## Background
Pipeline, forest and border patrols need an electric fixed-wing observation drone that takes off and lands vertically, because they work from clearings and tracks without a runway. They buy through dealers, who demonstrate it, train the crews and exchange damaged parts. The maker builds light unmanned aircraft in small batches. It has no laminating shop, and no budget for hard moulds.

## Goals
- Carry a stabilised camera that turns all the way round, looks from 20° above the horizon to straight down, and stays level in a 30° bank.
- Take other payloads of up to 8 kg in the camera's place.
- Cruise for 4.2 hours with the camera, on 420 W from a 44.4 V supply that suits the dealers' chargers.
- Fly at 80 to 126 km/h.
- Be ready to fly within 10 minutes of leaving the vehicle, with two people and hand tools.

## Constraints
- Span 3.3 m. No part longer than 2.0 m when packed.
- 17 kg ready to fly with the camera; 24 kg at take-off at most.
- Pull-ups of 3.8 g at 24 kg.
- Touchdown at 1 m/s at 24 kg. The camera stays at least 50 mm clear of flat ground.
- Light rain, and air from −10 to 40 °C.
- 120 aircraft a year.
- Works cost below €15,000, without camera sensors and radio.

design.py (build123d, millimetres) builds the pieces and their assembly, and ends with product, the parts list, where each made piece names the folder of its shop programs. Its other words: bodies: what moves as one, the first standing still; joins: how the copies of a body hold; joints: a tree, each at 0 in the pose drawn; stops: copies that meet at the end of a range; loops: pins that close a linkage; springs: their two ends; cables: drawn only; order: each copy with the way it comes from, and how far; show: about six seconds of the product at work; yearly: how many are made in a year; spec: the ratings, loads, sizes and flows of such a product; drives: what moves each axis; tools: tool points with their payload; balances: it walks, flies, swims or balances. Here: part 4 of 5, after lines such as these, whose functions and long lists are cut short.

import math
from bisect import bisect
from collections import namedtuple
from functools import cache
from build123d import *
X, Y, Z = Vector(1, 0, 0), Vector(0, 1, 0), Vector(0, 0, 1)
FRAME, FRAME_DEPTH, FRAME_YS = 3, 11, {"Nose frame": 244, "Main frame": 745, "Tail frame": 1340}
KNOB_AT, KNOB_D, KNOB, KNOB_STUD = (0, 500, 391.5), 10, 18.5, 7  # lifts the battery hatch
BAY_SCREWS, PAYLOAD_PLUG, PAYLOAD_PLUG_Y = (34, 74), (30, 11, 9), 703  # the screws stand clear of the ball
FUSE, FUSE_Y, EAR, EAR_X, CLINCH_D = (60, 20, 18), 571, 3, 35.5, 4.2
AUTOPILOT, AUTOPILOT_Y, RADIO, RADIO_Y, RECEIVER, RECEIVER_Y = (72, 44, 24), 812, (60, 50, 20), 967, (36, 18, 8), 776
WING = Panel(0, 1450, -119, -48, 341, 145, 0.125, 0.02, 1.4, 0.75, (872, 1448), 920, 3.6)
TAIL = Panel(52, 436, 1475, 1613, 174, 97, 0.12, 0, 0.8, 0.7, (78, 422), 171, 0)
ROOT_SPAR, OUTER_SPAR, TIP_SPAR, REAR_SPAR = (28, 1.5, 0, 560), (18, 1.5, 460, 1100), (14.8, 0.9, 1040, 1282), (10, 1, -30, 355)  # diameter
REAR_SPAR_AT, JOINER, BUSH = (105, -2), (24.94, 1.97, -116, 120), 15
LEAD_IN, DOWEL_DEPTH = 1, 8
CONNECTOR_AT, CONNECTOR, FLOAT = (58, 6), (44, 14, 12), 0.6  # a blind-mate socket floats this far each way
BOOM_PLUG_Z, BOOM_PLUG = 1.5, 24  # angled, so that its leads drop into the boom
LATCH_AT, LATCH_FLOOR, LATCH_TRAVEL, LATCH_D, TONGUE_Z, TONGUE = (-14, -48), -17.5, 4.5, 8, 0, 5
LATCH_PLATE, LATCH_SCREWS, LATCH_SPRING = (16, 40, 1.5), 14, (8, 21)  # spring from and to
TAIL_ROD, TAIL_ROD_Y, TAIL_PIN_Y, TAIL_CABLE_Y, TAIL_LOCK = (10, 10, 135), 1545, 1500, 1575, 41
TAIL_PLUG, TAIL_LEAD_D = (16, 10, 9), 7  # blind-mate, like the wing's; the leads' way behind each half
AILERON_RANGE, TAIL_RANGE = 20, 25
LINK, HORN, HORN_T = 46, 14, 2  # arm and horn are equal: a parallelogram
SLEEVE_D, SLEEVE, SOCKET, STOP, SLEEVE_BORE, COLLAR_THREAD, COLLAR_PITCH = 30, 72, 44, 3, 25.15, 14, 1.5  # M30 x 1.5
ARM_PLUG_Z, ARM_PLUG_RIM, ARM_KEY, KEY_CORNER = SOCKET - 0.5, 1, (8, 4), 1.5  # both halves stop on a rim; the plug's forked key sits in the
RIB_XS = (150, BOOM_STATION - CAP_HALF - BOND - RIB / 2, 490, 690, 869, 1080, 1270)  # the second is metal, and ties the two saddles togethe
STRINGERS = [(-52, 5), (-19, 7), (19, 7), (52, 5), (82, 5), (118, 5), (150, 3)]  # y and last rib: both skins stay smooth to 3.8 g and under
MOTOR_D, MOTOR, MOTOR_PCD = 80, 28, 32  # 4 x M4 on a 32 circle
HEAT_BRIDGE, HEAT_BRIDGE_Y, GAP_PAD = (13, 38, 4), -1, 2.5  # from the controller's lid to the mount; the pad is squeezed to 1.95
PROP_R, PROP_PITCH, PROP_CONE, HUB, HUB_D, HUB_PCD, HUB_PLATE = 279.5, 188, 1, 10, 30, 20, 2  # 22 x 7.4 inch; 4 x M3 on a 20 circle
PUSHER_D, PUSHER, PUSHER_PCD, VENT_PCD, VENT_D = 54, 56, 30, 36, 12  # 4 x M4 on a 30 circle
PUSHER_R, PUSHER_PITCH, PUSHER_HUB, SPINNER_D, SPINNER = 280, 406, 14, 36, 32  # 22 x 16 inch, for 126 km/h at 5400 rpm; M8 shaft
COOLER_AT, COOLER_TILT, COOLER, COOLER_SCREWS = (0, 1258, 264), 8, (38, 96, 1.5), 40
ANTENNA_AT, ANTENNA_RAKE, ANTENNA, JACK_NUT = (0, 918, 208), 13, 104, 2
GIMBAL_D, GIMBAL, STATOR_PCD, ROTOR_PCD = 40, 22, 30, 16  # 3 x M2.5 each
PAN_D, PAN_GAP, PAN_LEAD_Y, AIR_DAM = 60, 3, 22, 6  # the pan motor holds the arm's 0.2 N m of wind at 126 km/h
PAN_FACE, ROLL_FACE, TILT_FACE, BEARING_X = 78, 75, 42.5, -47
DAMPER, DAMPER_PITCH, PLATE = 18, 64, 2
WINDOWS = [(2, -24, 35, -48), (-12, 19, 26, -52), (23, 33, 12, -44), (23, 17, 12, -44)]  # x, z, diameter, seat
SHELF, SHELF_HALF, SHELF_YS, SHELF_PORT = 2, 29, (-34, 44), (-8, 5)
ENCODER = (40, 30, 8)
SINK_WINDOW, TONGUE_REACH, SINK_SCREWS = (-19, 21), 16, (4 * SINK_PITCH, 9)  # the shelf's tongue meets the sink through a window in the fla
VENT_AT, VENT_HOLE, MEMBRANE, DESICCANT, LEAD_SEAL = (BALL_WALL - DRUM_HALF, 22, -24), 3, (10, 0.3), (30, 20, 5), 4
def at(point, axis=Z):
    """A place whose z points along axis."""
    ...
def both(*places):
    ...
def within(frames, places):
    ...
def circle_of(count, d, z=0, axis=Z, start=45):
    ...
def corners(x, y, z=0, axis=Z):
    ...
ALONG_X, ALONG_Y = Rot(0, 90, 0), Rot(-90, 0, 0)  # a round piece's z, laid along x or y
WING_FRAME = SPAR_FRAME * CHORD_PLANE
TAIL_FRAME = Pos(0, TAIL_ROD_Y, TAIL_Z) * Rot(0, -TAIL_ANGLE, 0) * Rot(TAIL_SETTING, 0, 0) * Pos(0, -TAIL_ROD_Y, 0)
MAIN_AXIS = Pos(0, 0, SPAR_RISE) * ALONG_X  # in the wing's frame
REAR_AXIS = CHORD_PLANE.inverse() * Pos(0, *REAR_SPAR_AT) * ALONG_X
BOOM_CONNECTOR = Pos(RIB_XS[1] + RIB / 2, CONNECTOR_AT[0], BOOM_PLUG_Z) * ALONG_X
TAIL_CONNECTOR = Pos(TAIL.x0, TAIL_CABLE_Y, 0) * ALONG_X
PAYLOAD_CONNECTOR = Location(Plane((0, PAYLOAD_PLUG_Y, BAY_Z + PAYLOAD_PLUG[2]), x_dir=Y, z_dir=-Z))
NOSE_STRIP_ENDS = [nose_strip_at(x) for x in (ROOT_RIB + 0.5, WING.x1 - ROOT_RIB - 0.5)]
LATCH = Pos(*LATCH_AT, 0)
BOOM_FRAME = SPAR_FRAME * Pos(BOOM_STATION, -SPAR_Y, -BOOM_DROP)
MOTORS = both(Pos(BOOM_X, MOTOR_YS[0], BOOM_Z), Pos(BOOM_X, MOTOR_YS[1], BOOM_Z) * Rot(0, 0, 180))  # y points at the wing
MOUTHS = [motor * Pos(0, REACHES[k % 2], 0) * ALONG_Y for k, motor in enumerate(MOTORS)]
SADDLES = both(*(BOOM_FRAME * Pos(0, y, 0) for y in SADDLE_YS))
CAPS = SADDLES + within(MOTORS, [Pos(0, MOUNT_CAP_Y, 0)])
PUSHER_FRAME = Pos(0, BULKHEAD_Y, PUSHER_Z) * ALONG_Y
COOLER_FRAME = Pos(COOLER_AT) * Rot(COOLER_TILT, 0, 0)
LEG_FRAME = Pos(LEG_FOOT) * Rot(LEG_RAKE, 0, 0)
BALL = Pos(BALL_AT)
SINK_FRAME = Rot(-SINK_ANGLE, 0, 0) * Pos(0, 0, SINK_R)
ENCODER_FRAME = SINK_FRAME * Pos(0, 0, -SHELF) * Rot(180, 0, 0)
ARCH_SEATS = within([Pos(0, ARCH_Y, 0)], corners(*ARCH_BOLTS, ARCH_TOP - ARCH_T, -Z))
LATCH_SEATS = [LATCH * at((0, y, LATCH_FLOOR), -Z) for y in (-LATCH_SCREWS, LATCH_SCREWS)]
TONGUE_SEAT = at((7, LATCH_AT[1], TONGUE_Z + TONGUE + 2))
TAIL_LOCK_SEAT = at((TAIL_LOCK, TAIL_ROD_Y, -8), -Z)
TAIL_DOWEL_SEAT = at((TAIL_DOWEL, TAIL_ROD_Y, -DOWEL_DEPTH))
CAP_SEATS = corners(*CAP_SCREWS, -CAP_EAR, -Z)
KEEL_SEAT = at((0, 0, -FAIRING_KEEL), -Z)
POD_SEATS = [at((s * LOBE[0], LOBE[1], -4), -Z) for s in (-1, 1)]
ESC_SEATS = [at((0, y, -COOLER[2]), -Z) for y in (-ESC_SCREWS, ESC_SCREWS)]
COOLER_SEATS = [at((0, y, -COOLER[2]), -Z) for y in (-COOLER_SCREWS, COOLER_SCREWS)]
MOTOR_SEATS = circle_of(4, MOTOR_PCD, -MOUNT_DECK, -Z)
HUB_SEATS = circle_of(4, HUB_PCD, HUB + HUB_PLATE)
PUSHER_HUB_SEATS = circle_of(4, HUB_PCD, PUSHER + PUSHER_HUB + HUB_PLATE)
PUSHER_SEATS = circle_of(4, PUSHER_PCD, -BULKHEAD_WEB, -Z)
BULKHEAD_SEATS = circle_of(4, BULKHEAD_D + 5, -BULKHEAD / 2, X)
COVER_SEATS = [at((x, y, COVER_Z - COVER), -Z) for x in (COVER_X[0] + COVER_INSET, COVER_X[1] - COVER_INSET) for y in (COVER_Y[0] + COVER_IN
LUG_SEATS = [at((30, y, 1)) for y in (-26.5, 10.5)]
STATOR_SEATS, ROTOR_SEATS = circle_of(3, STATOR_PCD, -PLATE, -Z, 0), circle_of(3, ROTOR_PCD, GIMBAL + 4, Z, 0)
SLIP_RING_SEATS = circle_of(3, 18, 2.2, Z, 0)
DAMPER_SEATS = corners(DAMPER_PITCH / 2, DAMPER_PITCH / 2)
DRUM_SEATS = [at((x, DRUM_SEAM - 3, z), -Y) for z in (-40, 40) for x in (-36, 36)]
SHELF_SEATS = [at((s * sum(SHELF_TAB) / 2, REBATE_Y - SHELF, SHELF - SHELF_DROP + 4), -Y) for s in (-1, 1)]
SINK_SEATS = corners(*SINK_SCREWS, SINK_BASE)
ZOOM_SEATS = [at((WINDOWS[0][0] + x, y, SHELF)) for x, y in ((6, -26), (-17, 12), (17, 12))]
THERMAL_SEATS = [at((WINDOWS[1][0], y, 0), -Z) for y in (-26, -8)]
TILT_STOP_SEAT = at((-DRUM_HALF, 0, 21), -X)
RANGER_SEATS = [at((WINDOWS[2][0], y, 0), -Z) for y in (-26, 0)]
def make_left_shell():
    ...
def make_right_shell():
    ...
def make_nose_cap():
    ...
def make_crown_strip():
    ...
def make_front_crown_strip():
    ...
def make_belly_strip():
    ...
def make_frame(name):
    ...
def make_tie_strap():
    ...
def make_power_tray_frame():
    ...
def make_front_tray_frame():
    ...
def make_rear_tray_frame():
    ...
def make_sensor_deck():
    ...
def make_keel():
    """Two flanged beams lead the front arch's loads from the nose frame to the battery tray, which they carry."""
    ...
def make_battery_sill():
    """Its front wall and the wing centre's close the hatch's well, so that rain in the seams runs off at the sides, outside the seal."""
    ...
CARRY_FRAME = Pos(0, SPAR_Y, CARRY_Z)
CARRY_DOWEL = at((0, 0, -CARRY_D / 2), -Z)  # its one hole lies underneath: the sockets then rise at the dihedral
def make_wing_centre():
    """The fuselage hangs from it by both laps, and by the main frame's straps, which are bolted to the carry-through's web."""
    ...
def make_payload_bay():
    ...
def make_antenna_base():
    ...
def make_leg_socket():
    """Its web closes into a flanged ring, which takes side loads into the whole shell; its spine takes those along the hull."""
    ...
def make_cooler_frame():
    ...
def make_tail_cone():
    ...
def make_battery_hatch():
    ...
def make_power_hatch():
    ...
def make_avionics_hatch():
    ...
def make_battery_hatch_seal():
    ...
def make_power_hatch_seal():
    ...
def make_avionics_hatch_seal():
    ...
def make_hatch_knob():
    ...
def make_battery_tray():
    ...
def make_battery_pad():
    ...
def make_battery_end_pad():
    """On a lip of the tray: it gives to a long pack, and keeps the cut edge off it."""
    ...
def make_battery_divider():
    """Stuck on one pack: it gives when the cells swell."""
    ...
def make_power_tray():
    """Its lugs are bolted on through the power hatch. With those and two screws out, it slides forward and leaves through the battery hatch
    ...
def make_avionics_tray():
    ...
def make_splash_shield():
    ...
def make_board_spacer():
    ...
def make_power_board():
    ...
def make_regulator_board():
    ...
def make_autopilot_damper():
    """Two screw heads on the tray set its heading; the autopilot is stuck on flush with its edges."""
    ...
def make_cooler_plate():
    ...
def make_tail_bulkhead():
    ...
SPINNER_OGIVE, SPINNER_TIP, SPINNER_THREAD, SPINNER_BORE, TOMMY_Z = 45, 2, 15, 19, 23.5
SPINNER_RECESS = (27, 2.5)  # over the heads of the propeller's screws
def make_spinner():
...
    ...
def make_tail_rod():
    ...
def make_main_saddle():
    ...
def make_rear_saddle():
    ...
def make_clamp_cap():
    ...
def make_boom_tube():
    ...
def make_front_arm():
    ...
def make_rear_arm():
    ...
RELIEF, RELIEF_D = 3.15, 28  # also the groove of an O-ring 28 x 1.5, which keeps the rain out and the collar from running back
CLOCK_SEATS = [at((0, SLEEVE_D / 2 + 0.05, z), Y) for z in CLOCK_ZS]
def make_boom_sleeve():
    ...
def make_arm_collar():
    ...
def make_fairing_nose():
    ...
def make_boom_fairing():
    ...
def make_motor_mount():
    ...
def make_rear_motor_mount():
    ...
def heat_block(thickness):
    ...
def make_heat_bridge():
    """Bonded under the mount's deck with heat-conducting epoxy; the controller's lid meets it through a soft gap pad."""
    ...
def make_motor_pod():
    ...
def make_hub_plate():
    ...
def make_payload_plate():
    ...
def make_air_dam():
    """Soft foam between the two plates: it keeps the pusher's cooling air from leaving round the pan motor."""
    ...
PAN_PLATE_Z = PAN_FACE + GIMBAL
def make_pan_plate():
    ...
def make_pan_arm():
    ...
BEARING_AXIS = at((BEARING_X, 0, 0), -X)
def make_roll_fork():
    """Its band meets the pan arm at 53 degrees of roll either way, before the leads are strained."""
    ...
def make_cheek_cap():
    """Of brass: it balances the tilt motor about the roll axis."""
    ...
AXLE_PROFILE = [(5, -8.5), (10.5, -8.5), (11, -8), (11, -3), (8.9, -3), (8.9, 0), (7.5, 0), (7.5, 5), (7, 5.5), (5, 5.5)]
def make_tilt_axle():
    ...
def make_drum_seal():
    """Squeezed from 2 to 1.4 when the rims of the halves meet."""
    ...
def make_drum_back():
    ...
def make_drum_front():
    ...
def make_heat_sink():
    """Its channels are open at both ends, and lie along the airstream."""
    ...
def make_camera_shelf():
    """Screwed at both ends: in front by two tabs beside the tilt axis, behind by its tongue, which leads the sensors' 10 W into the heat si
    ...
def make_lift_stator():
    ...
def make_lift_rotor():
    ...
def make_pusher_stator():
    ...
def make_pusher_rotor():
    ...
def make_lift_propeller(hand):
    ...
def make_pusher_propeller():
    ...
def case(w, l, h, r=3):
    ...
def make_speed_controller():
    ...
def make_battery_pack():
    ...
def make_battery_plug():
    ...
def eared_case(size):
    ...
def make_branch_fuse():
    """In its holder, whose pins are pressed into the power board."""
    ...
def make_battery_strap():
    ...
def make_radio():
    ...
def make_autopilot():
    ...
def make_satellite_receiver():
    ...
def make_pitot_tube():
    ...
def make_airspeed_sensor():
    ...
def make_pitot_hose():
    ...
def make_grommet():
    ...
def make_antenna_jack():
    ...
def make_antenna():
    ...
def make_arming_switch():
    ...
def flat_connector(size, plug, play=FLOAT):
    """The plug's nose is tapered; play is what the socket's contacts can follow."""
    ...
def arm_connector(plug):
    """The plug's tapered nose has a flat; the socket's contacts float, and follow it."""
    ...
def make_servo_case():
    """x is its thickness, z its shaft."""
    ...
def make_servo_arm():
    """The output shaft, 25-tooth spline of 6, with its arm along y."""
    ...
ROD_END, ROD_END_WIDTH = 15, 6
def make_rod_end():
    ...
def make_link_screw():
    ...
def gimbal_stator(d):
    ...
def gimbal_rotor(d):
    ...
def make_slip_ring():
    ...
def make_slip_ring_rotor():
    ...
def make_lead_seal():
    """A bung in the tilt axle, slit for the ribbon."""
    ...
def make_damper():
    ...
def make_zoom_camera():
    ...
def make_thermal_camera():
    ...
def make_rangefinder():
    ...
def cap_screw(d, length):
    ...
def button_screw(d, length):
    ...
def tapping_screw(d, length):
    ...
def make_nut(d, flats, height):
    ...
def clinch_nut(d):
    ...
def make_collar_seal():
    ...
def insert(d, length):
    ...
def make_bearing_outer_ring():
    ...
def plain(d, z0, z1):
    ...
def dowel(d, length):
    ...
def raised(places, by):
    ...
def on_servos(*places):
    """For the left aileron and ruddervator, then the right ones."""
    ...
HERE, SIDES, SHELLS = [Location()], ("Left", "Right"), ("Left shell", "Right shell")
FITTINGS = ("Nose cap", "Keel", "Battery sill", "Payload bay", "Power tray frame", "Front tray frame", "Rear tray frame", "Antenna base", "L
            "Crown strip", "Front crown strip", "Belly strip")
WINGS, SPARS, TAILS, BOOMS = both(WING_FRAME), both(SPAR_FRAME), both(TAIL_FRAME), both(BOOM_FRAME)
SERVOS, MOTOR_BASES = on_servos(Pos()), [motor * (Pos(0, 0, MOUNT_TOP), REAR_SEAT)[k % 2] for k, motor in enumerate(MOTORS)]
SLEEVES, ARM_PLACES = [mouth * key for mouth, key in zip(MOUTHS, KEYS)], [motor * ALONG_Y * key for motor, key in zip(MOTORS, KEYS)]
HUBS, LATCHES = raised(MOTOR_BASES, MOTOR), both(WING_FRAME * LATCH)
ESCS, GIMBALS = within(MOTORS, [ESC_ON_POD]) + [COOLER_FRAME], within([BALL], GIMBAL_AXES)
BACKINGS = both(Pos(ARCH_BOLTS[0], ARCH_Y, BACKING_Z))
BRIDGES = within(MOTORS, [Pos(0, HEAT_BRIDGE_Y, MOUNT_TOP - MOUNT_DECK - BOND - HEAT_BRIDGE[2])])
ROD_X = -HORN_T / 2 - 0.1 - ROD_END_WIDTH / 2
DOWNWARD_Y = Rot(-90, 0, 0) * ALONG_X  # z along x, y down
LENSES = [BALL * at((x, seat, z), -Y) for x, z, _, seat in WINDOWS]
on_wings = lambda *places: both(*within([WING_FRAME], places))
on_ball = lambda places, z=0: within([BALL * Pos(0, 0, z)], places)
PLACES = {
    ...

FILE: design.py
    "Front arch": [ARCH_FRAME], "Arch shoe": HERE, "Arch backing": BACKINGS, "Arch nut": within(BACKINGS, BACKING_NUTS), "Arch bolt": ARCH_SEATS, "Front foot": both(ARCH_FRAME * FOOT_PLACE),
    "Rear strut": [LEG_FRAME], "Leg fairing": [LEG_FRAME], "Rear foot": [LEG_FRAME],
    "Cooler plate": [COOLER_FRAME], "Cooler screw": within([COOLER_FRAME], COOLER_SEATS),
    "Tail bulkhead": [PUSHER_FRAME], "Bulkhead screw": within([PUSHER_FRAME], BULKHEAD_SEATS), "Pusher stator": [PUSHER_FRAME], "Pusher rotor": [PUSHER_FRAME],
    "Pusher propeller": [PUSHER_FRAME * Pos(0, 0, PUSHER + PUSHER_HUB) * Rot(180, 0, 0)], "Spinner": raised([PUSHER_FRAME], PUSHER + PUSHER_HUB + HUB_PLATE),
    "Pusher hub screw": within([PUSHER_FRAME], PUSHER_HUB_SEATS),
    "Carry-through": [CARRY_FRAME], "Carry-through dowel": raised([CARRY_FRAME * CARRY_DOWEL], -DOWEL_DEPTH),
    "Root socket": on_wings(Pos(-FLOAT, *CONNECTOR_AT) * ALONG_X), "Root plug": on_wings(Pos(0, *CONNECTOR_AT) * ALONG_X), "Boom socket": on_wings(BOOM_CONNECTOR), "Boom plug": on_wings(BOOM_CONNECTOR),
    "Latch pin": LATCHES, "Latch spring": raised(LATCHES, LATCH_SPRING[0]), "Latch plate": raised(LATCHES, LATCH_FLOOR - LATCH_PLATE[2]),
    "Latch screw": raised(on_wings(*LATCH_SEATS), LATCH_PLATE[2]), "Latch tongue": on_wings(LATCH * Pos(0, 0, TONGUE_Z) * Rot(0, 0, -90)), "Tongue screw": on_wings(TONGUE_SEAT),
    **{f"{side} {name}": [WINGS[k]] for k, side in enumerate(SIDES) for name in ("upper skin", "lower skin", "root rib", "wing tip", "aileron", "aileron spar", "servo frame")},
    **{f"Rib {k + 1}": on_wings(Pos(x, 0, 0)) for k, x in enumerate(RIB_XS)},
    **{f"Stringer {k + 1}": on_wings(Pos(0, y, 0) * Rot(0, 0, -90)) for k, (y, _) in enumerate(STRINGERS)},
    "Nose strip": on_wings(at(NOSE_STRIP_ENDS[0], NOSE_STRIP_ENDS[1] - NOSE_STRIP_ENDS[0])),
    "Root spar": on_wings(MAIN_AXIS), "Outer spar": on_wings(MAIN_AXIS), "Tip spar": on_wings(MAIN_AXIS), "Wing joiner": on_wings(MAIN_AXIS), "Rear spar": on_wings(REAR_AXIS),
    "Spar bush": on_wings(*raised([MAIN_AXIS], OUTER_SPAR[2]), *raised([MAIN_AXIS], ROOT_SPAR[3] - BUSH)),
    "Aileron hinge wire": on_wings(wire_place(WING)), "Tail hinge wire": both(TAIL_FRAME * wire_place(TAIL)),
    "Hinge bush": both(*(frame * place for frame, panel in ((WING_FRAME, WING), (TAIL_FRAME, TAIL)) for in_flap in (False, True) for place in bush_places(panel, in_flap))),
    "Tail dowel": both(TAIL_FRAME * TAIL_DOWEL_SEAT),
    **{f"{side} {name}": [TAILS[k]] for k, side in enumerate(SIDES) for name in ("tail panel", "ruddervator")},
    "Tail rod": both(TAIL_FRAME * Pos(0, TAIL_ROD_Y, 0) * DOWNWARD_Y), "Tail pin": both(TAIL_FRAME * Pos(TAIL.x0 - 12, TAIL_PIN_Y, 0) * ALONG_X), "Tail lock screw": both(TAIL_FRAME * TAIL_LOCK_SEAT),
    "Tail socket": raised(both(TAIL_FRAME * TAIL_CONNECTOR), -FLOAT), "Tail plug": both(TAIL_FRAME * TAIL_CONNECTOR),
    "Left servo cover": SERVOS[:2], "Right servo cover": SERVOS[2:], "Cover screw": on_servos(*COVER_SEATS), "Servo screw": on_servos(*LUG_SEATS),
    "Servo case": on_servos(ALONG_X), "Servo arm": on_servos(DOWNWARD_Y), "Control horn": on_servos(Pos(0, LINK, 0)),
    "Rod end": on_servos(Pos(ROD_X, 0, -HORN) * ALONG_X, Pos(ROD_X, LINK, -HORN) * Rot(180, 0, 0) * ALONG_X), "Pushrod": on_servos(at((ROD_X, LINK / 2 + 15, -HORN), Y)),
    "Jam nut": on_servos(at((ROD_X, ROD_END, -HORN), Y), at((ROD_X, LINK - ROD_END, -HORN), -Y)),
    "Link screw": on_servos(*(at((-HORN_T / 2, y, -HORN), -X) for y in (0, LINK))),
    "Main saddle": SADDLES[::2], "Rear saddle": SADDLES[1::2], "Clamp cap": CAPS, "Cap screw": within(CAPS, CAP_SEATS), "Keel screw": within(CAPS, [KEEL_SEAT]),
    "Boom tube": both(BOOM_FRAME * ALONG_Y), "Fairing nose": BOOMS, "Boom fairing": BOOMS,
    "Boom sleeve": SLEEVES, "Clocking screw": within(SLEEVES, CLOCK_SEATS[:1]), "Socket screw": within(SLEEVES, CLOCK_SEATS[1:]), "Collar seal": raised(MOUTHS, COLLAR_THREAD + RELIEF / 2), "Arm collar": MOUTHS,
    "Arm plug": raised(SLEEVES, ARM_PLUG_Z), "Arm socket": raised(SLEEVES, ARM_PLUG_Z),
    "Front arm": ARM_PLACES[::2], "Rear arm": ARM_PLACES[1::2],
    "Heat bridge": BRIDGES, "Gap pad": raised(BRIDGES, -GAP_PAD),
    "Motor mount": MOTORS[::2], "Rear motor mount": MOTORS[1::2], "Motor pod": MOTORS, "Pod screw": within(MOTORS, POD_SEATS),
    "Speed controller": ESCS, "Controller screw": within(ESCS, ESC_SEATS),
    "Lift stator": MOTOR_BASES, "Lift rotor": MOTOR_BASES, "Motor screw": within(MOTOR_BASES, MOTOR_SEATS) + within([PUSHER_FRAME], PUSHER_SEATS),
    "Clockwise propeller": HUBS[1:3], "Anticlockwise propeller": [HUBS[0], HUBS[3]], "Hub plate": raised(HUBS, HUB) + raised([PUSHER_FRAME], PUSHER + PUSHER_HUB), "Hub screw": within(HUBS, HUB_SEATS),
    "Payload plate": raised([BALL], PAN_PLATE_Z - DAMPER - PLATE), "Pan plate": raised([BALL], PAN_PLATE_Z), "Damper": on_ball(DAMPER_SEATS, PAN_PLATE_Z - DAMPER),
    "Air dam": raised([BALL], PAN_PLATE_Z - DAMPER), "Payload plug": [PAYLOAD_CONNECTOR], "Payload socket": raised([PAYLOAD_CONNECTOR], -FLOAT),
    "Damper screw": on_ball(DAMPER_SEATS, PAN_PLATE_Z + PLATE) + on_ball([seat * Rot(180, 0, 0) for seat in DAMPER_SEATS], PAN_PLATE_Z - DAMPER - PLATE),
    "Slip ring case": raised([BALL], PAN_PLATE_Z + PLATE), "Slip ring rotor": raised([BALL], PAN_PLATE_Z + PLATE), "Slip ring screw": on_ball(SLIP_RING_SEATS, PAN_PLATE_Z + PLATE),
    "Pan stator": GIMBALS[:1], "Pan rotor": GIMBALS[:1], "Gimbal stator": GIMBALS[1:], "Gimbal rotor": GIMBALS[1:], "Stator screw": within(GIMBALS, STATOR_SEATS), "Rotor screw": within(GIMBALS, ROTOR_SEATS),
    **{name: [BALL] for name in ("Pan arm", "Roll fork", "Drum back", "Drum front", "Camera shelf", "Zoom camera", "Thermal camera", "Rangefinder")},
    **{name: [BALL * BEARING_AXIS] for name in ("Tilt axle", "Tilt bearing inner ring", "Tilt bearing outer ring", "Cheek cap")},
    "Heat sink": on_ball([SINK_FRAME]), "Sink screw": within([BALL * SINK_FRAME], SINK_SEATS), "Sink nut": within([BALL * SINK_FRAME], corners(*SINK_SCREWS, -SHELF, -Z)),
    "Drum seal": [BALL], "Lead seal": [BALL * Location(Plane((BEARING_X - AXLE_PROFILE[0][1], 0, 0), x_dir=Z, z_dir=-X))], "Vent membrane": on_ball([at(VENT_AT, X)]),
    "Desiccant": on_ball([Location(Plane((-VENT_AT[0], *VENT_AT[1:]), x_dir=Z, z_dir=-X))]),
    "Stop insert": on_ball([TILT_STOP_SEAT]), "Stop screw": on_ball([TILT_STOP_SEAT]), "Drum screw": on_ball(SHELF_SEATS + DRUM_SEATS), "Camera screw": on_ball(THERMAL_SEATS + RANGER_SEATS + ZOOM_SEATS), "Video encoder": on_ball([ENCODER_FRAME]),
    "Zoom window": LENSES[:1], "Thermal window": LENSES[1:2], "Rangefinder window": LENSES[2:],
}

if __name__ == "__main__":
    def copies_of(name, piece):
        return [place * piece for place in PLACES[name]]

    assembly = Compound(children=[
        *copies_of("Left shell", make_left_shell()),  # Left shell
        *copies_of("Right shell", make_right_shell()),  # Right shell
        *copies_of("Nose cap", make_nose_cap()),  # Nose cap
        *copies_of("Keel", make_keel()),  # Keel
        *copies_of("Battery sill", make_battery_sill()),  # Battery sill
        *copies_of("Payload bay", make_payload_bay()),  # Payload bay
        *copies_of("Power tray frame", make_power_tray_frame()),  # Power tray frame
        *copies_of("Front tray frame", make_front_tray_frame()),  # Front tray frame
        *copies_of("Rear tray frame", make_rear_tray_frame()),  # Rear tray frame
        *copies_of("Antenna base", make_antenna_base()),  # Antenna base
        *copies_of("Leg socket", make_leg_socket()),  # Leg socket
        *copies_of("Cooler frame", make_cooler_frame()),  # Cooler frame
        *copies_of("Tail cone", make_tail_cone()),  # Tail cone
        *copies_of("Wing centre", make_wing_centre()),  # Wing centre
        *copies_of("Crown strip", make_crown_strip()),  # Crown strip
        *copies_of("Front crown strip", make_front_crown_strip()),  # Front crown strip
        *copies_of("Belly strip", make_belly_strip()),  # Belly strip
        *copies_of("Nose frame", make_frame("Nose frame")),  # Nose frame
        *copies_of("Main frame", make_frame("Main frame")),  # Main frame
        *copies_of("Tail frame", make_frame("Tail frame")),  # Tail frame
        *copies_of("Tie strap", make_tie_strap()),  # Tie strap
        *copies_of("Tie bolt", button_screw(3, 12)),  # Tie bolt
        *copies_of("Web bolt", button_screw(3, 20)),  # Web bolt
        *copies_of("Tie washer", tube(7, 1.9, 0, 0.5)),  # Tie washer
        *copies_of("Tie nut", make_nut(3, 5.5, 4)),  # Tie nut
        *copies_of("Sensor deck", make_sensor_deck()),  # Sensor deck
        *copies_of("Battery hatch", make_battery_hatch()),  # Battery hatch
        *copies_of("Power hatch", make_power_hatch()),  # Power hatch
        *copies_of("Avionics hatch", make_avionics_hatch()),  # Avionics hatch
        *copies_of("Battery hatch seal", make_battery_hatch_seal()),  # Battery hatch seal
        *copies_of("Power hatch seal", make_power_hatch_seal()),  # Power hatch seal
        *copies_of("Avionics hatch seal", make_avionics_hatch_seal()),  # Avionics hatch seal
        *copies_of("Hatch insert", insert(4, 6)),  # Hatch insert
        *copies_of("Hatch knob", make_hatch_knob()),  # Hatch knob
        *copies_of("Hatch screw", cap_screw(4, 10)),  # Hatch screw
        *copies_of("Pitot tube", make_pitot_tube()),  # Pitot tube
        *copies_of("Pitot hose", make_pitot_hose()),  # Pitot hose
        *copies_of("Airspeed sensor", make_airspeed_sensor()),  # Airspeed sensor
        *copies_of("Satellite receiver", make_satellite_receiver()),  # Satellite receiver
        *copies_of("Battery tray", make_battery_tray()),  # Battery tray
        *copies_of("Battery pad", make_battery_pad()),  # Battery pad
        *copies_of("Battery end pad", make_battery_end_pad()),  # Battery end pad
        *copies_of("Battery divider", make_battery_divider()),  # Battery divider
        *copies_of("Battery pack", make_battery_pack()),  # Battery pack
        *copies_of("Battery plug", make_battery_plug()),  # Battery plug
        *copies_of("Battery strap", make_battery_strap()),  # Battery strap
        *copies_of("Tray insert", insert(3, 4)),  # Tray insert
        *copies_of("Tray screw", button_screw(3, 6)),  # Tray screw
        *copies_of("Power tray", make_power_tray()),  # Power tray
        *copies_of("Main fuse", eared_case(FUSE)),  # Main fuse
        *copies_of("Wing fuse", make_branch_fuse()),  # Wing fuse
        *copies_of("Pusher fuse", make_branch_fuse()),  # Pusher fuse
        *copies_of("Avionics tray", make_avionics_tray()),  # Avionics tray
        *copies_of("Tray nut", clinch_nut(3)),  # Tray nut
        *copies_of("Splash shield", make_splash_shield()),  # Splash shield
        *copies_of("Grommet", make_grommet()),  # Grommet
        *copies_of("Board spacer", make_board_spacer()),  # Board spacer
        *copies_of("Board screw", button_screw(3, 12)),  # Board screw
        *copies_of("Power board", make_power_board()),  # Power board
        *copies_of("Regulator board", make_regulator_board()),  # Regulator board
        *copies_of("Autopilot damper", make_autopilot_damper()),  # Autopilot damper
        *copies_of("Autopilot", make_autopilot()),  # Autopilot
        *copies_of("Command receiver", case(*RECEIVER)),  # Command receiver
        *copies_of("Data radio", make_radio()),  # Data radio
        *copies_of("Ear screw", button_screw(3, 8)),  # Ear screw
        *copies_of("Antenna jack", make_antenna_jack()),  # Antenna jack
        *copies_of("Jack nut", make_nut(6.35, 8, JACK_NUT)),  # Jack nut
        *copies_of("Antenna", make_antenna()),  # Antenna
        *copies_of("Arming switch", make_arming_switch()),  # Arming switch
        *copies_of("Front arch", make_front_arch()),  # Front arch
        *copies_of("Arch shoe", make_arch_shoe()),  # Arch shoe
        *copies_of("Arch backing", make_arch_backing()),  # Arch backing
        *copies_of("Arch nut", clinch_nut(4)),  # Arch nut
        *copies_of("Arch bolt", button_screw(4, 30)),  # Arch bolt
        *copies_of("Front foot", make_front_foot()),  # Front foot
        *copies_of("Rear strut", make_rear_strut()),  # Rear strut
        *copies_of("Leg fairing", make_leg_fairing()),  # Leg fairing
        *copies_of("Rear foot", make_rear_foot()),  # Rear foot
        *copies_of("Cooler plate", make_cooler_plate()),  # Cooler plate
        *copies_of("Cooler screw", tapping_screw(2.9, 9.5)),  # Cooler screw
        *copies_of("Tail bulkhead", make_tail_bulkhead()),  # Tail bulkhead
        *copies_of("Bulkhead screw", button_screw(3, 8)),  # Bulkhead screw
        *copies_of("Pusher stator", make_pusher_stator()),  # Pusher stator
        *copies_of("Pusher rotor", make_pusher_rotor()),  # Pusher rotor
        *copies_of("Pusher propeller", make_pusher_propeller()),  # Pusher propeller
        *copies_of("Spinner", make_spinner()),  # Spinner
        *copies_of("Pusher hub screw", button_screw(3, 20)),  # Pusher hub screw
        *copies_of("Carry-through", make_carry_through()),  # Carry-through
        *copies_of("Carry-through dowel", dowel(4, 2 * DOWEL_DEPTH)),  # Carry-through dowel
        *copies_of("Root socket", flat_connector(CONNECTOR, False)),  # Root socket
        *copies_of("Root plug", flat_connector(CONNECTOR, True)),  # Root plug
        *copies_of("Boom socket", flat_connector(CONNECTOR, False, 0)),  # Boom socket
        *copies_of("Boom plug", flat_connector((*CONNECTOR[:2], BOOM_PLUG), True)),  # Boom plug
        *copies_of("Latch pin", make_latch_pin()),  # Latch pin
        *copies_of("Latch spring", make_latch_spring()),  # Latch spring
        *copies_of("Latch plate", make_latch_plate()),  # Latch plate
        *copies_of("Latch screw", tapping_screw(2.2, 6.5)),  # Latch screw
        *copies_of("Latch tongue", make_latch_tongue()),  # Latch tongue
        *copies_of("Tongue screw", tapping_screw(2.9, 13)),  # Tongue screw
        *copies_of("Left upper skin", make_left_upper_skin()),  # Left upper skin
        *copies_of("Left lower skin", make_left_lower_skin()),  # Left lower skin
        *copies_of("Left root rib", make_left_root_rib()),  # Left root rib
        *copies_of("Left wing tip", make_left_wing_tip()),  # Left wing tip
        *copies_of("Left aileron", make_left_aileron()),  # Left aileron
        *copies_of("Left aileron spar", make_left_aileron_spar()),  # Left aileron spar
        *copies_of("Left servo frame", make_left_servo_frame()),  # Left servo frame
        *copies_of("Right upper skin", make_right_upper_skin()),  # Right upper skin
        *copies_of("Right lower skin", make_right_lower_skin()),  # Right lower skin
        *copies_of("Right root rib", make_right_root_rib()),  # Right root rib
        *copies_of("Right wing tip", make_right_wing_tip()),  # Right wing tip
        *copies_of("Right aileron", make_right_aileron()),  # Right aileron
        *copies_of("Right aileron spar", make_right_aileron_spar()),  # Right aileron spar
        *copies_of("Right servo frame", make_right_servo_frame()),  # Right servo frame
        *copies_of("Rib 1", make_rib(1)),  # Rib 1
        *copies_of("Rib 2", make_rib(2)),  # Rib 2
        *copies_of("Rib 3", make_rib(3)),  # Rib 3
        *copies_of("Rib 4", make_rib(4)),  # Rib 4
        *copies_of("Rib 5", make_rib(5)),  # Rib 5
        *copies_of("Rib 6", make_rib(6)),  # Rib 6
        *copies_of("Rib 7", make_rib(7)),  # Rib 7
        *copies_of("Stringer 1", make_stringer(1)),  # Stringer 1
        *copies_of("Stringer 2", make_stringer(2)),  # Stringer 2
        *copies_of("Stringer 3", make_stringer(3)),  # Stringer 3
        *copies_of("Stringer 4", make_stringer(4)),  # Stringer 4
        *copies_of("Stringer 5", make_stringer(5)),  # Stringer 5
        *copies_of("Stringer 6", make_stringer(6)),  # Stringer 6
        *copies_of("Stringer 7", make_stringer(7)),  # Stringer 7
        *copies_of("Nose strip", make_nose_strip()),  # Nose strip
        *copies_of("Root spar", make_root_spar()),  # Root spar
        *copies_of("Outer spar", make_outer_spar()),  # Outer spar
        *copies_of("Tip spar", make_tip_spar()),  # Tip spar
        *copies_of("Wing joiner", make_wing_joiner()),  # Wing joiner
        *copies_of("Rear spar", make_rear_spar()),  # Rear spar
        *copies_of("Spar bush", make_spar_bush()),  # Spar bush
        *copies_of("Aileron hinge wire", make_aileron_hinge_wire()),  # Aileron hinge wire
        *copies_of("Tail hinge wire", make_tail_hinge_wire()),  # Tail hinge wire
        *copies_of("Hinge bush", make_hinge_bush()),  # Hinge bush
        *copies_of("Left tail panel", make_left_tail_panel()),  # Left tail panel
        *copies_of("Left ruddervator", make_left_ruddervator()),  # Left ruddervator
        *copies_of("Right tail panel", make_right_tail_panel()),  # Right tail panel
        *copies_of("Right ruddervator", make_right_ruddervator()),  # Right ruddervator
        *copies_of("Tail rod", make_tail_rod()),  # Tail rod
        *copies_of("Tail dowel", dowel(3, 2 * DOWEL_DEPTH)),  # Tail dowel
        *copies_of("Tail pin", dowel(4, 24)),  # Tail pin
        *copies_of("Tail lock screw", cap_screw(3, 12)),  # Tail lock screw
        *copies_of("Tail socket", flat_connector(TAIL_PLUG, False)),  # Tail socket
        *copies_of("Tail plug", flat_connector(TAIL_PLUG, True)),  # Tail plug
        *copies_of("Left servo cover", make_left_servo_cover()),  # Left servo cover
        *copies_of("Right servo cover", make_right_servo_cover()),  # Right servo cover
        *copies_of("Cover screw", tapping_screw(2.2, 6.5)),  # Cover screw
        *copies_of("Servo screw", tapping_screw(2.2, 6.5)),  # Servo screw
        *copies_of("Servo case", make_servo_case()),  # Servo case
        *copies_of("Servo arm", make_servo_arm()),  # Servo arm
        *copies_of("Control horn", make_control_horn()),  # Control horn
        *copies_of("Rod end", make_rod_end()),  # Rod end
        *copies_of("Pushrod", plain(3, -30, 0)),  # Pushrod
        *copies_of("Jam nut", make_nut(3, 5.5, 2.4)),  # Jam nut
        *copies_of("Link screw", make_link_screw()),  # Link screw
        *copies_of("Main saddle", make_main_saddle()),  # Main saddle
        *copies_of("Rear saddle", make_rear_saddle()),  # Rear saddle
        *copies_of("Clamp cap", make_clamp_cap()),  # Clamp cap
        *copies_of("Cap screw", cap_screw(3, 12)),  # Cap screw
        *copies_of("Keel screw", button_screw(3, 8)),  # Keel screw
        *copies_of("Boom tube", make_boom_tube()),  # Boom tube
        *copies_of("Fairing nose", make_fairing_nose()),  # Fairing nose
        *copies_of("Boom fairing", make_boom_fairing()),  # Boom fairing
        *copies_of("Boom sleeve", make_boom_sleeve()),  # Boom sleeve
        *copies_of("Clocking screw", plain(3, -4, 0)),  # Clocking screw
        *copies_of("Socket screw", plain(3, -6, 0)),  # Socket screw
        *copies_of("Collar seal", make_collar_seal()),  # Collar seal
        *copies_of("Arm collar", make_arm_collar()),  # Arm collar
        *copies_of("Arm plug", arm_connector(True)),  # Arm plug
        *copies_of("Arm socket", arm_connector(False)),  # Arm socket
        *copies_of("Front arm", make_front_arm()),  # Front arm
        *copies_of("Rear arm", make_rear_arm()),  # Rear arm
        *copies_of("Motor mount", make_motor_mount()),  # Motor mount
        *copies_of("Rear motor mount", make_rear_motor_mount()),  # Rear motor mount
        *copies_of("Heat bridge", make_heat_bridge()),  # Heat bridge
        *copies_of("Gap pad", heat_block(GAP_PAD)),  # Gap pad
        *copies_of("Motor pod", make_motor_pod()),  # Motor pod
        *copies_of("Pod screw", button_screw(3, 10)),  # Pod screw
        *copies_of("Speed controller", make_speed_controller()),  # Speed controller
        *copies_of("Controller screw", button_screw(3, 6)),  # Controller screw
        *copies_of("Lift stator", make_lift_stator()),  # Lift stator
        *copies_of("Lift rotor", make_lift_rotor()),  # Lift rotor
        *copies_of("Motor screw", cap_screw(4, 8)),  # Motor screw
        *copies_of("Clockwise propeller", make_lift_propeller(-1)),  # Clockwise propeller
        *copies_of("Anticlockwise propeller", make_lift_propeller(1)),  # Anticlockwise propeller
        *copies_of("Hub plate", make_hub_plate()),  # Hub plate
        *copies_of("Hub screw", button_screw(3, 16)),  # Hub screw
        *copies_of("Payload plate", make_payload_plate()),  # Payload plate
        *copies_of("Payload plug", flat_connector(PAYLOAD_PLUG, True)),  # Payload plug
        *copies_of("Payload socket", flat_connector(PAYLOAD_PLUG, False)),  # Payload socket
        *copies_of("Air dam", make_air_dam()),  # Air dam
        *copies_of("Pan plate", make_pan_plate()),  # Pan plate
        *copies_of("Damper", make_damper()),  # Damper
        *copies_of("Damper screw", button_screw(3, 6)),  # Damper screw
        *copies_of("Slip ring case", make_slip_ring()),  # Slip ring case
        *copies_of("Slip ring rotor", make_slip_ring_rotor()),  # Slip ring rotor
        *copies_of("Slip ring screw", cap_screw(2, 4)),  # Slip ring screw
        *copies_of("Pan stator", gimbal_stator(PAN_D)),  # Pan stator
        *copies_of("Pan rotor", gimbal_rotor(PAN_D)),  # Pan rotor
        *copies_of("Gimbal stator", gimbal_stator(GIMBAL_D)),  # Gimbal stator
        *copies_of("Gimbal rotor", gimbal_rotor(GIMBAL_D)),  # Gimbal rotor
        *copies_of("Stator screw", cap_screw(2.5, 6)),  # Stator screw

        *copies_of("Rotor screw", cap_screw(2.5, 8)),  # Rotor screw
        *copies_of("Pan arm", make_pan_arm()),  # Pan arm
        *copies_of("Roll fork", make_roll_fork()),  # Roll fork
        *copies_of("Drum back", make_drum_back()),  # Drum back
        *copies_of("Drum front", make_drum_front()),  # Drum front
        *copies_of("Camera shelf", make_camera_shelf()),  # Camera shelf
        *copies_of("Zoom camera", make_zoom_camera()),  # Zoom camera
        *copies_of("Thermal camera", make_thermal_camera()),  # Thermal camera
        *copies_of("Rangefinder", make_rangefinder()),  # Rangefinder
        *copies_of("Tilt axle", make_tilt_axle()),  # Tilt axle
        *copies_of("Tilt bearing inner ring", tube(17.9, 1.45, 0, 5)),  # Tilt bearing inner ring
        *copies_of("Tilt bearing outer ring", make_bearing_outer_ring()),  # Tilt bearing outer ring
        *copies_of("Cheek cap", make_cheek_cap()),  # Cheek cap
        *copies_of("Heat sink", make_heat_sink()),  # Heat sink
        *copies_of("Sink screw", cap_screw(2.5, 6)),  # Sink screw
        *copies_of("Sink nut", clinch_nut(2.5)),  # Sink nut
        *copies_of("Drum seal", make_drum_seal()),  # Drum seal
        *copies_of("Lead seal", make_lead_seal()),  # Lead seal
        *copies_of("Vent membrane", plain(MEMBRANE[0], 0, MEMBRANE[1])),  # Vent membrane
        *copies_of("Desiccant", case(*DESICCANT)),  # Desiccant
        *copies_of("Stop insert", insert(3, 4)),  # Stop insert
        *copies_of("Stop screw", cap_screw(3, 6)),  # Stop screw
        *copies_of("Drum screw", tapping_screw(2.9, 13)),  # Drum screw
        *copies_of("Camera screw", cap_screw(2, 6)),  # Camera screw
        *copies_of("Video encoder", case(*ENCODER)),  # Video encoder
        *copies_of("Zoom window", plain(WINDOWS[0][2], 0, 1.5)),  # Zoom window
        *copies_of("Thermal window", plain(WINDOWS[1][2], 0, 1.5)),  # Thermal window
        *copies_of("Rangefinder window", plain(WINDOWS[2][2], 0, 1.5)),  # Rangefinder window
    ])


def named(name, *numbers):
    return [f"{name}-{n}" for n in numbers or range(1, len(PLACES[name]) + 1)]


def batch(k, size):
    """The numbers of the k-th set of copies."""
    return range(k * size + 1, (k + 1) * size + 1)


def spot(frame, point=(0, 0, 0)):
    return list((frame * Pos(*point)).position)


def heading(frame, way=Z):
    return list((frame * Pos(*way)).position - frame.position)


def put(name, *numbers, way=Z, travel=40, frame=None):
    """Steps that bring copies in from way, in their own frames or in the one given."""
    steps = {}
    for copy in named(name, *numbers):
        to = heading(frame or PLACES[name][int(copy.rpartition("-")[2]) - 1], way)
        steps.setdefault(tuple(round(v, 4) for v in to), {"put": [], "from": to, "travel": travel})["put"].append(copy)
    return list(steps.values())


def unit(fixed, moving, number, way, travel=60):
    return [{"put": named(fixed, number) + named(moving, number), "from": list(way), "travel": travel}]


def group(name, steps, way=None, travel=100, **more):
    steps = [{"put": steps[0]["put"]}, *steps[1:]] if "put" in steps[0] else steps
    return [{"group": name, "steps": steps}, {"put": [f"@{name}"], **({"from": list(way), "travel": travel} if way else {}), **more}]


# Pieces
GREY, BLACK, ANODISED, STEEL = "#c6c7cc paint", "#1d1d20 paint", "#1d1d20 anodised", "stainless steel"
ALU, HARD_ALU, SHEET_ALU = "aluminium 6061-T6", "aluminium 7075-T6", "aluminium 5052-H32"


def thread(male, d, pitch, place, z0, z1):
    return {"male": male, "d": d, "pitch": pitch, "from": spot(place, (0, 0, z0)), "to": spot(place, (0, 0, z1))}


def tapped(places, d, z0, z1):
    return [thread(False, d, {2: 0.4, 2.5: 0.45, 3: 0.5, 4: 0.7}[d], place, z0, z1) for place in places]


def made(material, finish, *names, **more):
    return {name: {"folder": name.lower().replace(" ", "_").replace("-", "_"), "material": material, "finish": finish, **more} for name in names}


def handed(*names):
    return [f"{side} {name}" for name in names for side in SIDES]


def standard(kind, *names):
    return {name: {"bought": kind, "finish": "brass" if kind.startswith("INSERT") else STEEL} for name in names}


def bought(name, kind, finish, grams, material="aluminium", **more):
    return {name: {"bought": kind, "finish": finish, "material": material, "grams": grams, **more}}


LIFT_MOTOR = "brushless outrunner motor 8010, 24N28P, 180 rpm/V, 44.4 V, 58 A, 2400 W"
PUSHER_MOTOR = "brushless outrunner motor 4536, 12N14P, 170 rpm/V, 44.4 V, 50 A, 2200 W"
SERVO = "thin wing servo 30 x 10 x 35, steel gears 300:1, magnetic encoder, 7.4 V, 2.2 N m stall, with its arm"
GIMBAL_MOTOR = "direct-drive gimbal motor 4008, hollow shaft, with encoder and CAN driver, 12 V 6 W"
PAN_MOTOR = "direct-drive gimbal motor 5408, hollow shaft, with encoder and CAN driver, 12 V 10 W"
SLIP_RING = "capsule slip ring 12.5 mm, 12 ways, 2 A, with two twisted pairs for 100 Mbit/s Ethernet"
ORIGIN = Pos()

PIECES = {
    **made("PA12", GREY, "Nose cap", "Keel", "Payload bay", "Antenna base", "Leg socket", "Cooler frame", "Tail cone", "Wing centre",
           "Battery hatch", "Power hatch", "Avionics hatch", "Leg fairing", "Fairing nose", "Boom fairing", "Motor pod",
           "Pan arm", "Roll fork", "Drum back", "Drum front", *handed("wing tip", "aileron", "tail panel", "ruddervator")),
    **made("PA12", "#8b8c90 paint", *handed("servo cover")), **made("PA12", BLACK, "Arch shoe"), **made("PET", "clear", "Splash shield"),
    **made("PA12", "light grey plastic", "Battery sill", "Crown strip", "Front crown strip", "Belly strip", "Power tray frame", "Front tray frame", "Rear tray frame", *handed("root rib", "aileron spar", "servo frame")),
    **made("ASA", GREY, *SHELLS, *handed("upper skin", "lower skin")),
    **made("ASA", "light grey plastic", "Nose strip", *(f"Stringer {k + 1}" for k in range(len(STRINGERS)))),
    **made("brass C360", GREY, "Cheek cap"), **made("brass C360", "brass", "Hinge bush"),
    **made("plywood", "plywood", *FRAME_YS, "Sensor deck", *(f"Rib {k + 1}" for k in range(len(RIB_XS)) if k != 1)),
    **made("foam", "black foam", "Battery hatch seal", "Power hatch seal", "Avionics hatch seal", "Battery pad", "Battery end pad", "Battery divider", "Autopilot damper", "Air dam", "Drum seal"),
    **made(HARD_ALU, "aluminium", "Root spar", "Outer spar", "Tip spar", "Rear spar", "Wing joiner", "Carry-through", "Rib 2", "Rear strut"), **made(HARD_ALU, ANODISED, "Front arch"),
    **made(HARD_ALU, "aluminium", "Tail rod", threads=tapped([at((0, 0, TAIL_LOCK), Y)], 3, TAIL_ROD[0] / 2, -TAIL_ROD[0] / 2)),
    **made(ALU, "aluminium", "Spar bush", "Tilt axle", "Heat bridge", "Arch backing"), **made("aluminium 1050-H14", "aluminium", "Camera shelf"),
    **made(ALU, ANODISED, "Boom tube", "Front arm", "Rear arm", "Clamp cap", "Main saddle", "Rear saddle", "Motor mount", "Rear motor mount", "Tail bulkhead", "Hub plate", "Heat sink"),
    **made(ALU, ANODISED, "Boom sleeve", threads=[thread(True, SLEEVE_D, COLLAR_PITCH, ORIGIN, 0, COLLAR_THREAD), *tapped(CLOCK_SEATS, 3, 0, -2.6)]),
    **made(ALU, ANODISED, "Arm collar", threads=[thread(False, SLEEVE_D, COLLAR_PITCH, ORIGIN, 0, COLLAR_THREAD - 1)]),
    **made(ALU, ANODISED, "Spinner", threads=[thread(False, 8, 1.25, ORIGIN, SPINNER_RECESS[1], SPINNER_THREAD)]),
    **made(ALU, "aluminium", "Hatch knob", threads=[thread(True, 4, 0.7, ORIGIN, -2, -KNOB_STUD)]),
    **made(SHEET_ALU, "aluminium", "Battery tray", "Power tray", "Avionics tray", "Pan plate", "Control horn", "Tie strap"),
    **made(SHEET_ALU, "#4a4a4e paint", "Payload plate", "Cooler plate", "Latch plate"),
    **made("stainless steel 304", STEEL, "Latch tongue", "Latch spring", "Aileron hinge wire", "Tail hinge wire"),
    **made("stainless steel 303", STEEL, "Latch pin"),
    **made("acetal (POM)", "white plastic", "Board spacer"),
    **made("FR4", "green", "Power board", "Regulator board"),
    **standard("INSERT M4x6", "Hatch insert"), **standard("INSERT M3x4", "Tray insert", "Stop insert"), **standard("ISO4762 M3x6", "Stop screw"), **standard("ISO7380 M3x20", "Pusher hub screw", "Web bolt"),
    **standard("ISO2338 4x16", "Carry-through dowel"), **standard("ISO2338 3x16", "Tail dowel"),
    **standard("ISO4762 M4x10", "Hatch screw"), **standard("ISO4762 M4x8", "Motor screw"), **standard("ISO4762 M3x12", "Cap screw", "Tail lock screw"),
    **standard("ISO4762 M2.5x6", "Stator screw", "Sink screw"), **standard("ISO4762 M2.5x8", "Rotor screw"), **standard("ISO4762 M2x4", "Slip ring screw"), **standard("ISO4762 M2x6", "Camera screw"),
    **standard("ISO7380 M3x6", "Tray screw", "Controller screw", "Damper screw"), **standard("ISO7380 M3x8", "Bulkhead screw", "Keel screw", "Ear screw"),
    **standard("ISO7380 M3x10", "Pod screw"), **standard("ISO7380 M3x12", "Board screw", "Tie bolt"), **standard("ISO7380 M3x16", "Hub screw"), **standard("ISO7380 M4x30", "Arch bolt"),
    **standard("TAPPING 2.2x6.5", "Latch screw", "Cover screw", "Servo screw"), **standard("TAPPING 2.9x9.5", "Cooler screw"), **standard("TAPPING 2.9x13", "Tongue screw", "Drum screw"),
    **standard("ISO4026 M3x4", "Clocking screw"), **standard("ISO4026 M3x6", "Socket screw"), **standard("ISO2338 4x24", "Tail pin"), **standard("ROD M3x30", "Pushrod"), **standard("ISO4032 M3", "Jam nut"),
    **standard("ISO7089 M3", "Tie washer"), **standard("ISO10511 M3", "Tie nut"),
    **standard("BEARING 6802", "Tilt bearing inner ring", "Tilt bearing outer ring"), **standard("CLINCH M2.5", "Sink nut"), **standard("CLINCH M3", "Tray nut"), **standard("CLINCH M4", "Arch nut"),
    "Collar seal": {"bought": "ORING 28x1.5", "finish": "black rubber"},
    **bought("Lift stator", LIFT_MOTOR, BLACK, 190, threads=tapped(circle_of(4, MOTOR_PCD), 4, 0, 6)),
    **bought("Lift rotor", LIFT_MOTOR, BLACK, 110, threads=tapped(circle_of(4, HUB_PCD, MOTOR), 3, 0, -6)),
    **bought("Pusher stator", PUSHER_MOTOR, BLACK, 288, threads=tapped(circle_of(4, PUSHER_PCD), 4, 0, 6)),
    **bought("Pusher rotor", PUSHER_MOTOR, BLACK, 180, threads=[thread(True, 8, 1.25, ORIGIN, PUSHER + PUSHER_HUB, PUSHER + PUSHER_HUB + HUB_PLATE + 12), *tapped(circle_of(4, HUB_PCD, PUSHER), 3, 0, -6)]),
    **bought("Clockwise propeller", "carbon propeller 22 x 7.4 inch, CW", "#2a2a2e plastic", 52, "carbon fibre"),
    **bought("Anticlockwise propeller", "carbon propeller 22 x 7.4 inch, CCW", "#2a2a2e plastic", 52, "carbon fibre"),
    **bought("Pusher propeller", "carbon pusher propeller 22 x 16 inch", "#2a2a2e plastic", 75, "carbon fibre"),
    **bought("Speed controller", "brushless speed controller 80 A, 12S, potted, with heat sink and propeller parking", "aluminium", 58, threads=tapped(ESC_SEATS, 3, -COOLER[2], -8)),
    **bought("Gap pad", "soft thermal gap pad 13 x 38 x 2.5, 6 W/m K", "grey rubber", 3.5, "silicone"),
    **bought("Servo case", SERVO, "#8c1f24 paint", 25), **bought("Servo arm", SERVO, "aluminium", 4, threads=tapped([Pos(0, HORN, 0)], 2, -1, 1)),
    **bought("Rod end", "rod end M3, 3 mm eye", "black plastic", 0.8, "PA6-GF30", threads=tapped([ALONG_Y], 3, ROD_END, 6)),
    **bought("Link screw", "shoulder screw 3 x 6.2, M2", STEEL, 0.7, STEEL, threads=[thread(True, 2, 0.4, ORIGIN, 0, -2.4)]),
    **bought("Battery pack", "semi-solid lithium pouch pack 6S 22.2 V 40 Ah, with protection, thermistor, socket and pull loop", "#23407a plastic", 3500, "lithium cells"),
    **bought("Battery plug", "anti-spark plug, 2 x 150 A, 300 A for 10 s, angled", "yellow plastic", 20, "PA6-GF30"),
    **bought("Main fuse", "bolt-down fuse 200 A 58 V, slow, in its covered holder", "black plastic", 40, "PA6-GF30"),
    **bought("Wing fuse", "bolt-down fuse 100 A 58 V, slow, in a covered holder with press-fit pins", "black plastic", 20, "PA6-GF30"),
    **bought("Pusher fuse", "bolt-down fuse 60 A 58 V, slow, in a covered holder with press-fit pins", "black plastic", 20, "PA6-GF30"),
    **bought("Battery strap", "hook-and-loop strap 25 x 600", "black fabric", 14, "fabric", flexible=True),
    **bought("Autopilot", "autopilot with three inertial units, barometer and two supply inputs, 5 V 3 W", "#d9731a paint", 75),
    **bought("Data radio", "data and video radio with Ethernet and serial ports, 50 km, 12 V 10 W", "dark grey paint", 95),
    **bought("Command receiver", "command receiver, 5 V 0.5 W", "black plastic", 9, "ABS"),
    **bought("Satellite receiver", "satellite receiver with compass, 5 V 1 W", "black plastic", 45, "ABS"),
    **bought("Airspeed sensor", "differential pressure airspeed sensor, 5 V", "black plastic", 6, "ABS"),
    **bought("Pitot tube", "pitot-static tube 6 mm", "#55504e paint", 6),
    **bought("Pitot hose", "silicone hose 3.5 x 5.5", "clear", 2, "silicone", flexible=True), **bought("Grommet", "rubber grommet for a 10 mm hole in 2 mm sheet", "black rubber", 0.5, "rubber"),
    **bought("Antenna jack", "SMA bulkhead jack", "brass", 4, "brass", threads=[thread(True, 6.35, 0.706, ORIGIN, -4, 9)]),
    **bought("Jack nut", "thin nut 1/4-36 for SMA", "brass", 0.5, "brass", threads=[thread(False, 6.35, 0.706, ORIGIN, 0, JACK_NUT)]),
    **bought("Antenna", "whip antenna 1.4 GHz, SMA", "#8d9098 plastic", 12, "ABS", threads=[thread(False, 6.35, 0.706, ORIGIN, 0, 8)]),
    **bought("Arming switch", "sealed push-button arming switch, 7 mm, 5 V", "black plastic", 4, "PA6"),
    **bought("Root socket", "blind-mate connector, 2 x 120 A and 8 signal ways, floating socket", "black plastic", 14, "PA6-GF30"),
    **bought("Root plug", "blind-mate connector, 2 x 120 A and 8 signal ways, plug", "black plastic", 14, "PA6-GF30"),
    **bought("Boom socket", "latching connector, 2 x 120 A and 4 signal ways, socket", "black plastic", 14, "PA6-GF30"),
    **bought("Boom plug", "latching connector, 2 x 120 A and 4 signal ways, angled plug", "black plastic", 16, "PA6-GF30"),
    **bought("Payload socket", "blind-mate connector, 12 ways, 3 A, floating socket", "black plastic", 4, "PA6-GF30"),
    **bought("Payload plug", "blind-mate connector, 12 ways, 3 A, plug", "black plastic", 4, "PA6-GF30"),
    **bought("Arm socket", "keyed blind-mate connector for 22 mm tube, 2 x 60 A and 2 signal ways, floating socket", "yellow plastic", 7, "PA6-GF30"),
    **bought("Arm plug", "keyed blind-mate connector for 22 mm tube, 2 x 60 A and 2 signal ways, plug", "yellow plastic", 7, "PA6-GF30"),
    **bought("Tail socket", "blind-mate connector, 3 ways, 5 A, floating socket", "black plastic", 2, "PA6-GF30"), **bought("Tail plug", "blind-mate connector, 3 ways, 5 A, plug", "black plastic", 2, "PA6-GF30"),
    **bought("Front foot", "rubber end cap for flat bar 15 x 6", "black rubber", 1.5, "rubber"), **bought("Rear foot", "rubber ferrule for 12 mm tube", "grey rubber", 2, "rubber"),
    **bought("Damper", "silicone vibration mount 12 x 18, M3 inserts", "#3b6fb6 rubber", 3, "silicone", threads=tapped([ORIGIN], 3, 0, 5) + tapped([ORIGIN], 3, DAMPER, DAMPER - 5)),
    **bought("Pan stator", PAN_MOTOR, BLACK, 85, threads=tapped(STATOR_SEATS, 2.5, -PLATE, -PLATE - 6)),
    **bought("Pan rotor", PAN_MOTOR, BLACK, 55, threads=tapped(ROTOR_SEATS, 2.5, -4, -10)),
    **bought("Lead seal", "rubber cable bung for a 10 mm bore, slit for a ribbon of 4 cores", "black rubber", 0.4, "rubber"),
    **bought("Vent membrane", "self-adhesive membrane vent 10 mm on a polyester carrier, IP67", "white plastic", 0.1, "PET"), **bought("Desiccant", "self-adhesive silica gel pack 30 x 20 x 5, 2 g", "white plastic", 2.5, "silica gel"),
    **bought("Gimbal stator", GIMBAL_MOTOR, BLACK, 45, threads=tapped(STATOR_SEATS, 2.5, -PLATE, -PLATE - 6)),
    **bought("Gimbal rotor", GIMBAL_MOTOR, BLACK, 30, threads=tapped(ROTOR_SEATS, 2.5, -4, -10)),
    **bought("Slip ring case", SLIP_RING, "black plastic", 6, "PC"), **bought("Slip ring rotor", SLIP_RING, "black plastic", 2, "PC"),
    **bought("Zoom camera", "30x zoom camera block, 12 V 4 W", BLACK, 210, threads=tapped(ZOOM_SEATS, 2, -SHELF, -SHELF - 5)),
    **bought("Thermal camera", "thermal camera core 640 x 512 with 19 mm lens, 1 W", "dark grey paint", 50, threads=tapped(THERMAL_SEATS, 2, -SHELF, -SHELF - 5)),
    **bought("Rangefinder", "laser rangefinder module 3 km, 2 W", "dark grey paint", 40, threads=tapped(RANGER_SEATS, 2, -SHELF, -SHELF - 5)),
    **bought("Video encoder", "video encoder with Ethernet, and gimbal controller with inertial unit, 12 V 3 W", "green plastic", 25),
    **bought("Zoom window", "coated optical glass window 35 x 1.5", "#101218 plastic", 3.6, "glass"), **bought("Thermal window", "germanium window 26 x 1.5", "#101218 plastic", 4.2, "glass"),
    **bought("Rangefinder window", "coated optical glass window 12 x 1.5", "#101218 plastic", 0.4, "glass"),
}

# What moves
ROTORS = ["left front rotor", "left rear rotor", "right front rotor", "right rear rotor"]
PROPELLERS = ["Anticlockwise propeller-1", "Clockwise propeller-1", "Clockwise propeller-2", "Anticlockwise propeller-2"]
SPINS = [1, -1, -1, 1]
SURFACES = ["left aileron", "left ruddervator", "right aileron", "right ruddervator"]
BODIES, JOINTS, DRIVES, LOOPS, STOPS, SPRINGS = {"airframe": []}, [], [], [], [], []


def hinge(name, on, place, way=Z, **more):
    JOINTS.append({"name": name, "type": "hinge", "on": on, "moves": name, "at": spot(place), "axis": heading(place, way), **more})


def drive(joint, fixed, moving, number, rated, peak, speed):
    DRIVES.append({"joint": joint, "by": named(fixed, number) + named(moving, number), "rated": rated, "peak": peak, "speed": speed, "brake": False})


for k, rotor in enumerate(ROTORS):
    BODIES[rotor] = [*named("Lift rotor", k + 1), PROPELLERS[k], *named("Hub plate", k + 1), *named("Hub screw", *batch(k, 4))]
    hinge(rotor, "airframe", HUBS[k], Z * SPINS[k])
    drive(rotor, "Lift stator", "Lift rotor", k + 1, 1.6, 2.9, 6290 * 6)
BODIES["pusher"] = ["Pusher rotor-1", "Pusher propeller-1", "Hub plate-5", *named("Pusher hub screw"), "Spinner-1"]
hinge("pusher", "airframe", PUSHER_FRAME * Pos(0, 0, PUSHER))  # four screws drive and brake the propeller; the spinner only covers them
drive("pusher", "Pusher stator", "Pusher rotor", 1, 2.4, 2.7, 6000 * 6)
for k, surface in enumerate(SURFACES):
    frame, throw = SERVOS[k], (AILERON_RANGE, TAIL_RANGE)[k % 2]
    BODIES[f"{surface} servo"] = [*named("Servo arm", k + 1), *named("Link screw", 2 * k + 1)]
    BODIES[f"{surface} rod"] = [*named("Pushrod", k + 1), *named("Rod end", *batch(k, 2)), *named("Jam nut", *batch(k, 2))]
    BODIES[surface] = [f"{surface.capitalize()}-1", *named("Control horn", k + 1), *named("Link screw", 2 * k + 2), *named("Hinge bush", *batch(2 * k + 1, 3))]
    hinge(f"{surface} servo", "airframe", frame, X, range=[-throw, throw])
    hinge(f"{surface} rod", f"{surface} servo", PLACES["Rod end"][2 * k])
    hinge(surface, "airframe", frame * Pos(0, LINK, 0), X, range=[-throw, throw])
    LOOPS.append({"between": [f"{surface} rod", surface], "at": spot(PLACES["Rod end"][2 * k + 1]), "axis": heading(frame, X)})
    drive(f"{surface} servo", "Servo case", "Servo arm", k + 1, 0.7, 2.2, 400)
BODIES["pan"] = ["Pan rotor-1", "Slip ring rotor-1", "Pan arm-1", "Gimbal stator-1", *named("Rotor screw", *batch(0, 3)), *named("Stator screw", *batch(1, 3))]
BODIES["roll"] = ["Gimbal rotor-1", "Roll fork-1", "Gimbal stator-2", "Tilt bearing outer ring-1", "Cheek cap-1", *named("Rotor screw", *batch(1, 3)), *named("Stator screw", *batch(2, 3))]
BODIES["tilt"] = ["Gimbal rotor-2", "Grommet-2", *named("Rotor screw", *batch(2, 3)), *(copy for name in (
    "Drum back", "Drum front", "Drum screw", "Stop insert", "Stop screw", "Heat sink", "Sink screw", "Sink nut", "Drum seal", "Lead seal", "Vent membrane", "Desiccant",
    "Tilt axle", "Tilt bearing inner ring", "Camera shelf", "Zoom camera", "Thermal camera", "Rangefinder", "Video encoder", "Camera screw",
    "Zoom window", "Thermal window", "Rangefinder window") for copy in named(name))]
hinge("pan", "airframe", BALL, Z)
hinge("roll", "pan", BALL, Y, range=[-40, 40])
hinge("tilt", "roll", BALL, X, range=[-30, 100])
drive("pan", "Pan stator", "Pan rotor", 1, 0.25, 0.45, 120)
for k, axis in enumerate(("roll", "tilt")):
    drive(axis, "Gimbal stator", "Gimbal rotor", k + 1, 0.1, 0.2, 120)
for k, side in enumerate(SIDES):
    latch, pin = f"{side.lower()} latch", f"Latch pin-{k + 1}"
    BODIES[latch] = [pin]
    JOINTS.append({"name": latch, "type": "slide", "on": "airframe", "moves": latch, "at": spot(LATCHES[k]), "axis": heading(LATCHES[k]), "range": [0, LATCH_TRAVEL]})
    STOPS += [{"joint": latch, "at": 0, "between": [pin, f"Latch plate-{k + 1}"]}, {"joint": latch, "at": LATCH_TRAVEL, "between": [pin, "Wing centre-1"]}]
    SPRINGS.append({"copy": f"Latch spring-{k + 1}", "from": ["airframe", spot(LATCHES[k], (0, 0, LATCH_SPRING[1]))], "to": [latch, spot(LATCHES[k], (0, 0, LATCH_SPRING[0]))]})

# Joins
JOINS = []


def join(how, one, *others):
    JOINS.extend([one, other, how] for other in others)


for shell in SHELLS:
    join("glue", f"{shell}-1", *(f"{name}-1" for name in (*FITTINGS, *FRAME_YS, "Sensor deck")))
join("glue", "Left shell-1", "Right shell-1", "Arming switch-1")
join("glue", "Wing centre-1", "Carry-through-1", "Carry-through dowel-1", "Power hatch seal-1", "Avionics hatch seal-1", *named("Root socket"))
join("glue", "Payload bay-1", "Payload socket-1")
join("glue", "Payload plate-1", "Payload plug-1", "Air dam-1")
join("glue", "Tail cone-1", *named("Tail socket"))
join("glue", "Sensor deck-1", "Airspeed sensor-1", "Satellite receiver-1")  # adhesive foam tape
for piece, other in (("Nose cap", "Pitot tube"), ("Battery sill", "Battery hatch seal"), ("Leg socket", "Rear strut")):
    join("glue", f"{piece}-1", f"{other}-1")
BAY_FIXINGS = range(11, 15)
INSERTS = {"Keel": named("Tray insert", *batch(0, 4)), "Battery sill": named("Hatch insert", 1, 2), "Wing centre": named("Hatch insert", 3, 4, 5, 6),
           "Drum back": named("Stop insert"), "Battery hatch": named("Hatch insert", 7), "Power tray frame": named("Tray insert", 5, 6), "Front tray frame": named("Tray insert", 7, 8), "Rear tray frame": named("Tray insert", 9, 10),
           "Payload bay": named("Tray insert", *BAY_FIXINGS)}
for piece, inserts in INSERTS.items():
    join("press", f"{piece}-1", *inserts)  # knurled, and melted in with a hot tip
for k, tray in enumerate(("Power tray-1", "Avionics tray-1")):
    join("press", tray, *named("Tray nut", *batch(k, 6)))
    join("glue", tray, f"Splash shield-{k + 1}")  # adhesive tape
    join("press", f"Arch backing-{k + 1}", *named("Arch nut", *batch(k, 2)))
    join("press", f"Pitot hose-{k + 1}", "Pitot tube-1", "Airspeed sensor-1")  # stretched over the nipples by hand
    join("press", f"Battery pack-{k + 1}", f"Battery plug-{k + 1}")  # held by its sprung contacts, and pulled by hand
join("glue", "Rear strut-1", "Leg fairing-1", "Rear foot-1")
join("glue", "Front arch-1", *named("Front foot"))
join("glue", "Keel-1", "Arch shoe-1", *named("Arch backing"))
join("glue", "Wing centre-1", "Main frame-1", "Battery sill-1")
join("glue", "Battery tray-1", "Battery pad-1", *named("Battery end pad"))
join("glue", "Battery pack-1", "Battery divider-1")
join("press", "Power board-1", *named("Wing fuse"), "Pusher fuse-1")  # by their holders' pins
join("glue", "Avionics tray-1", "Autopilot damper-1", "Command receiver-1")  # adhesive tape
join("glue", "Autopilot damper-1", "Autopilot-1")  # adhesive tape
for strap in named("Battery strap"):
    join("tie", strap, *named("Battery pack"))  # closed by hook and loop round packs and tray
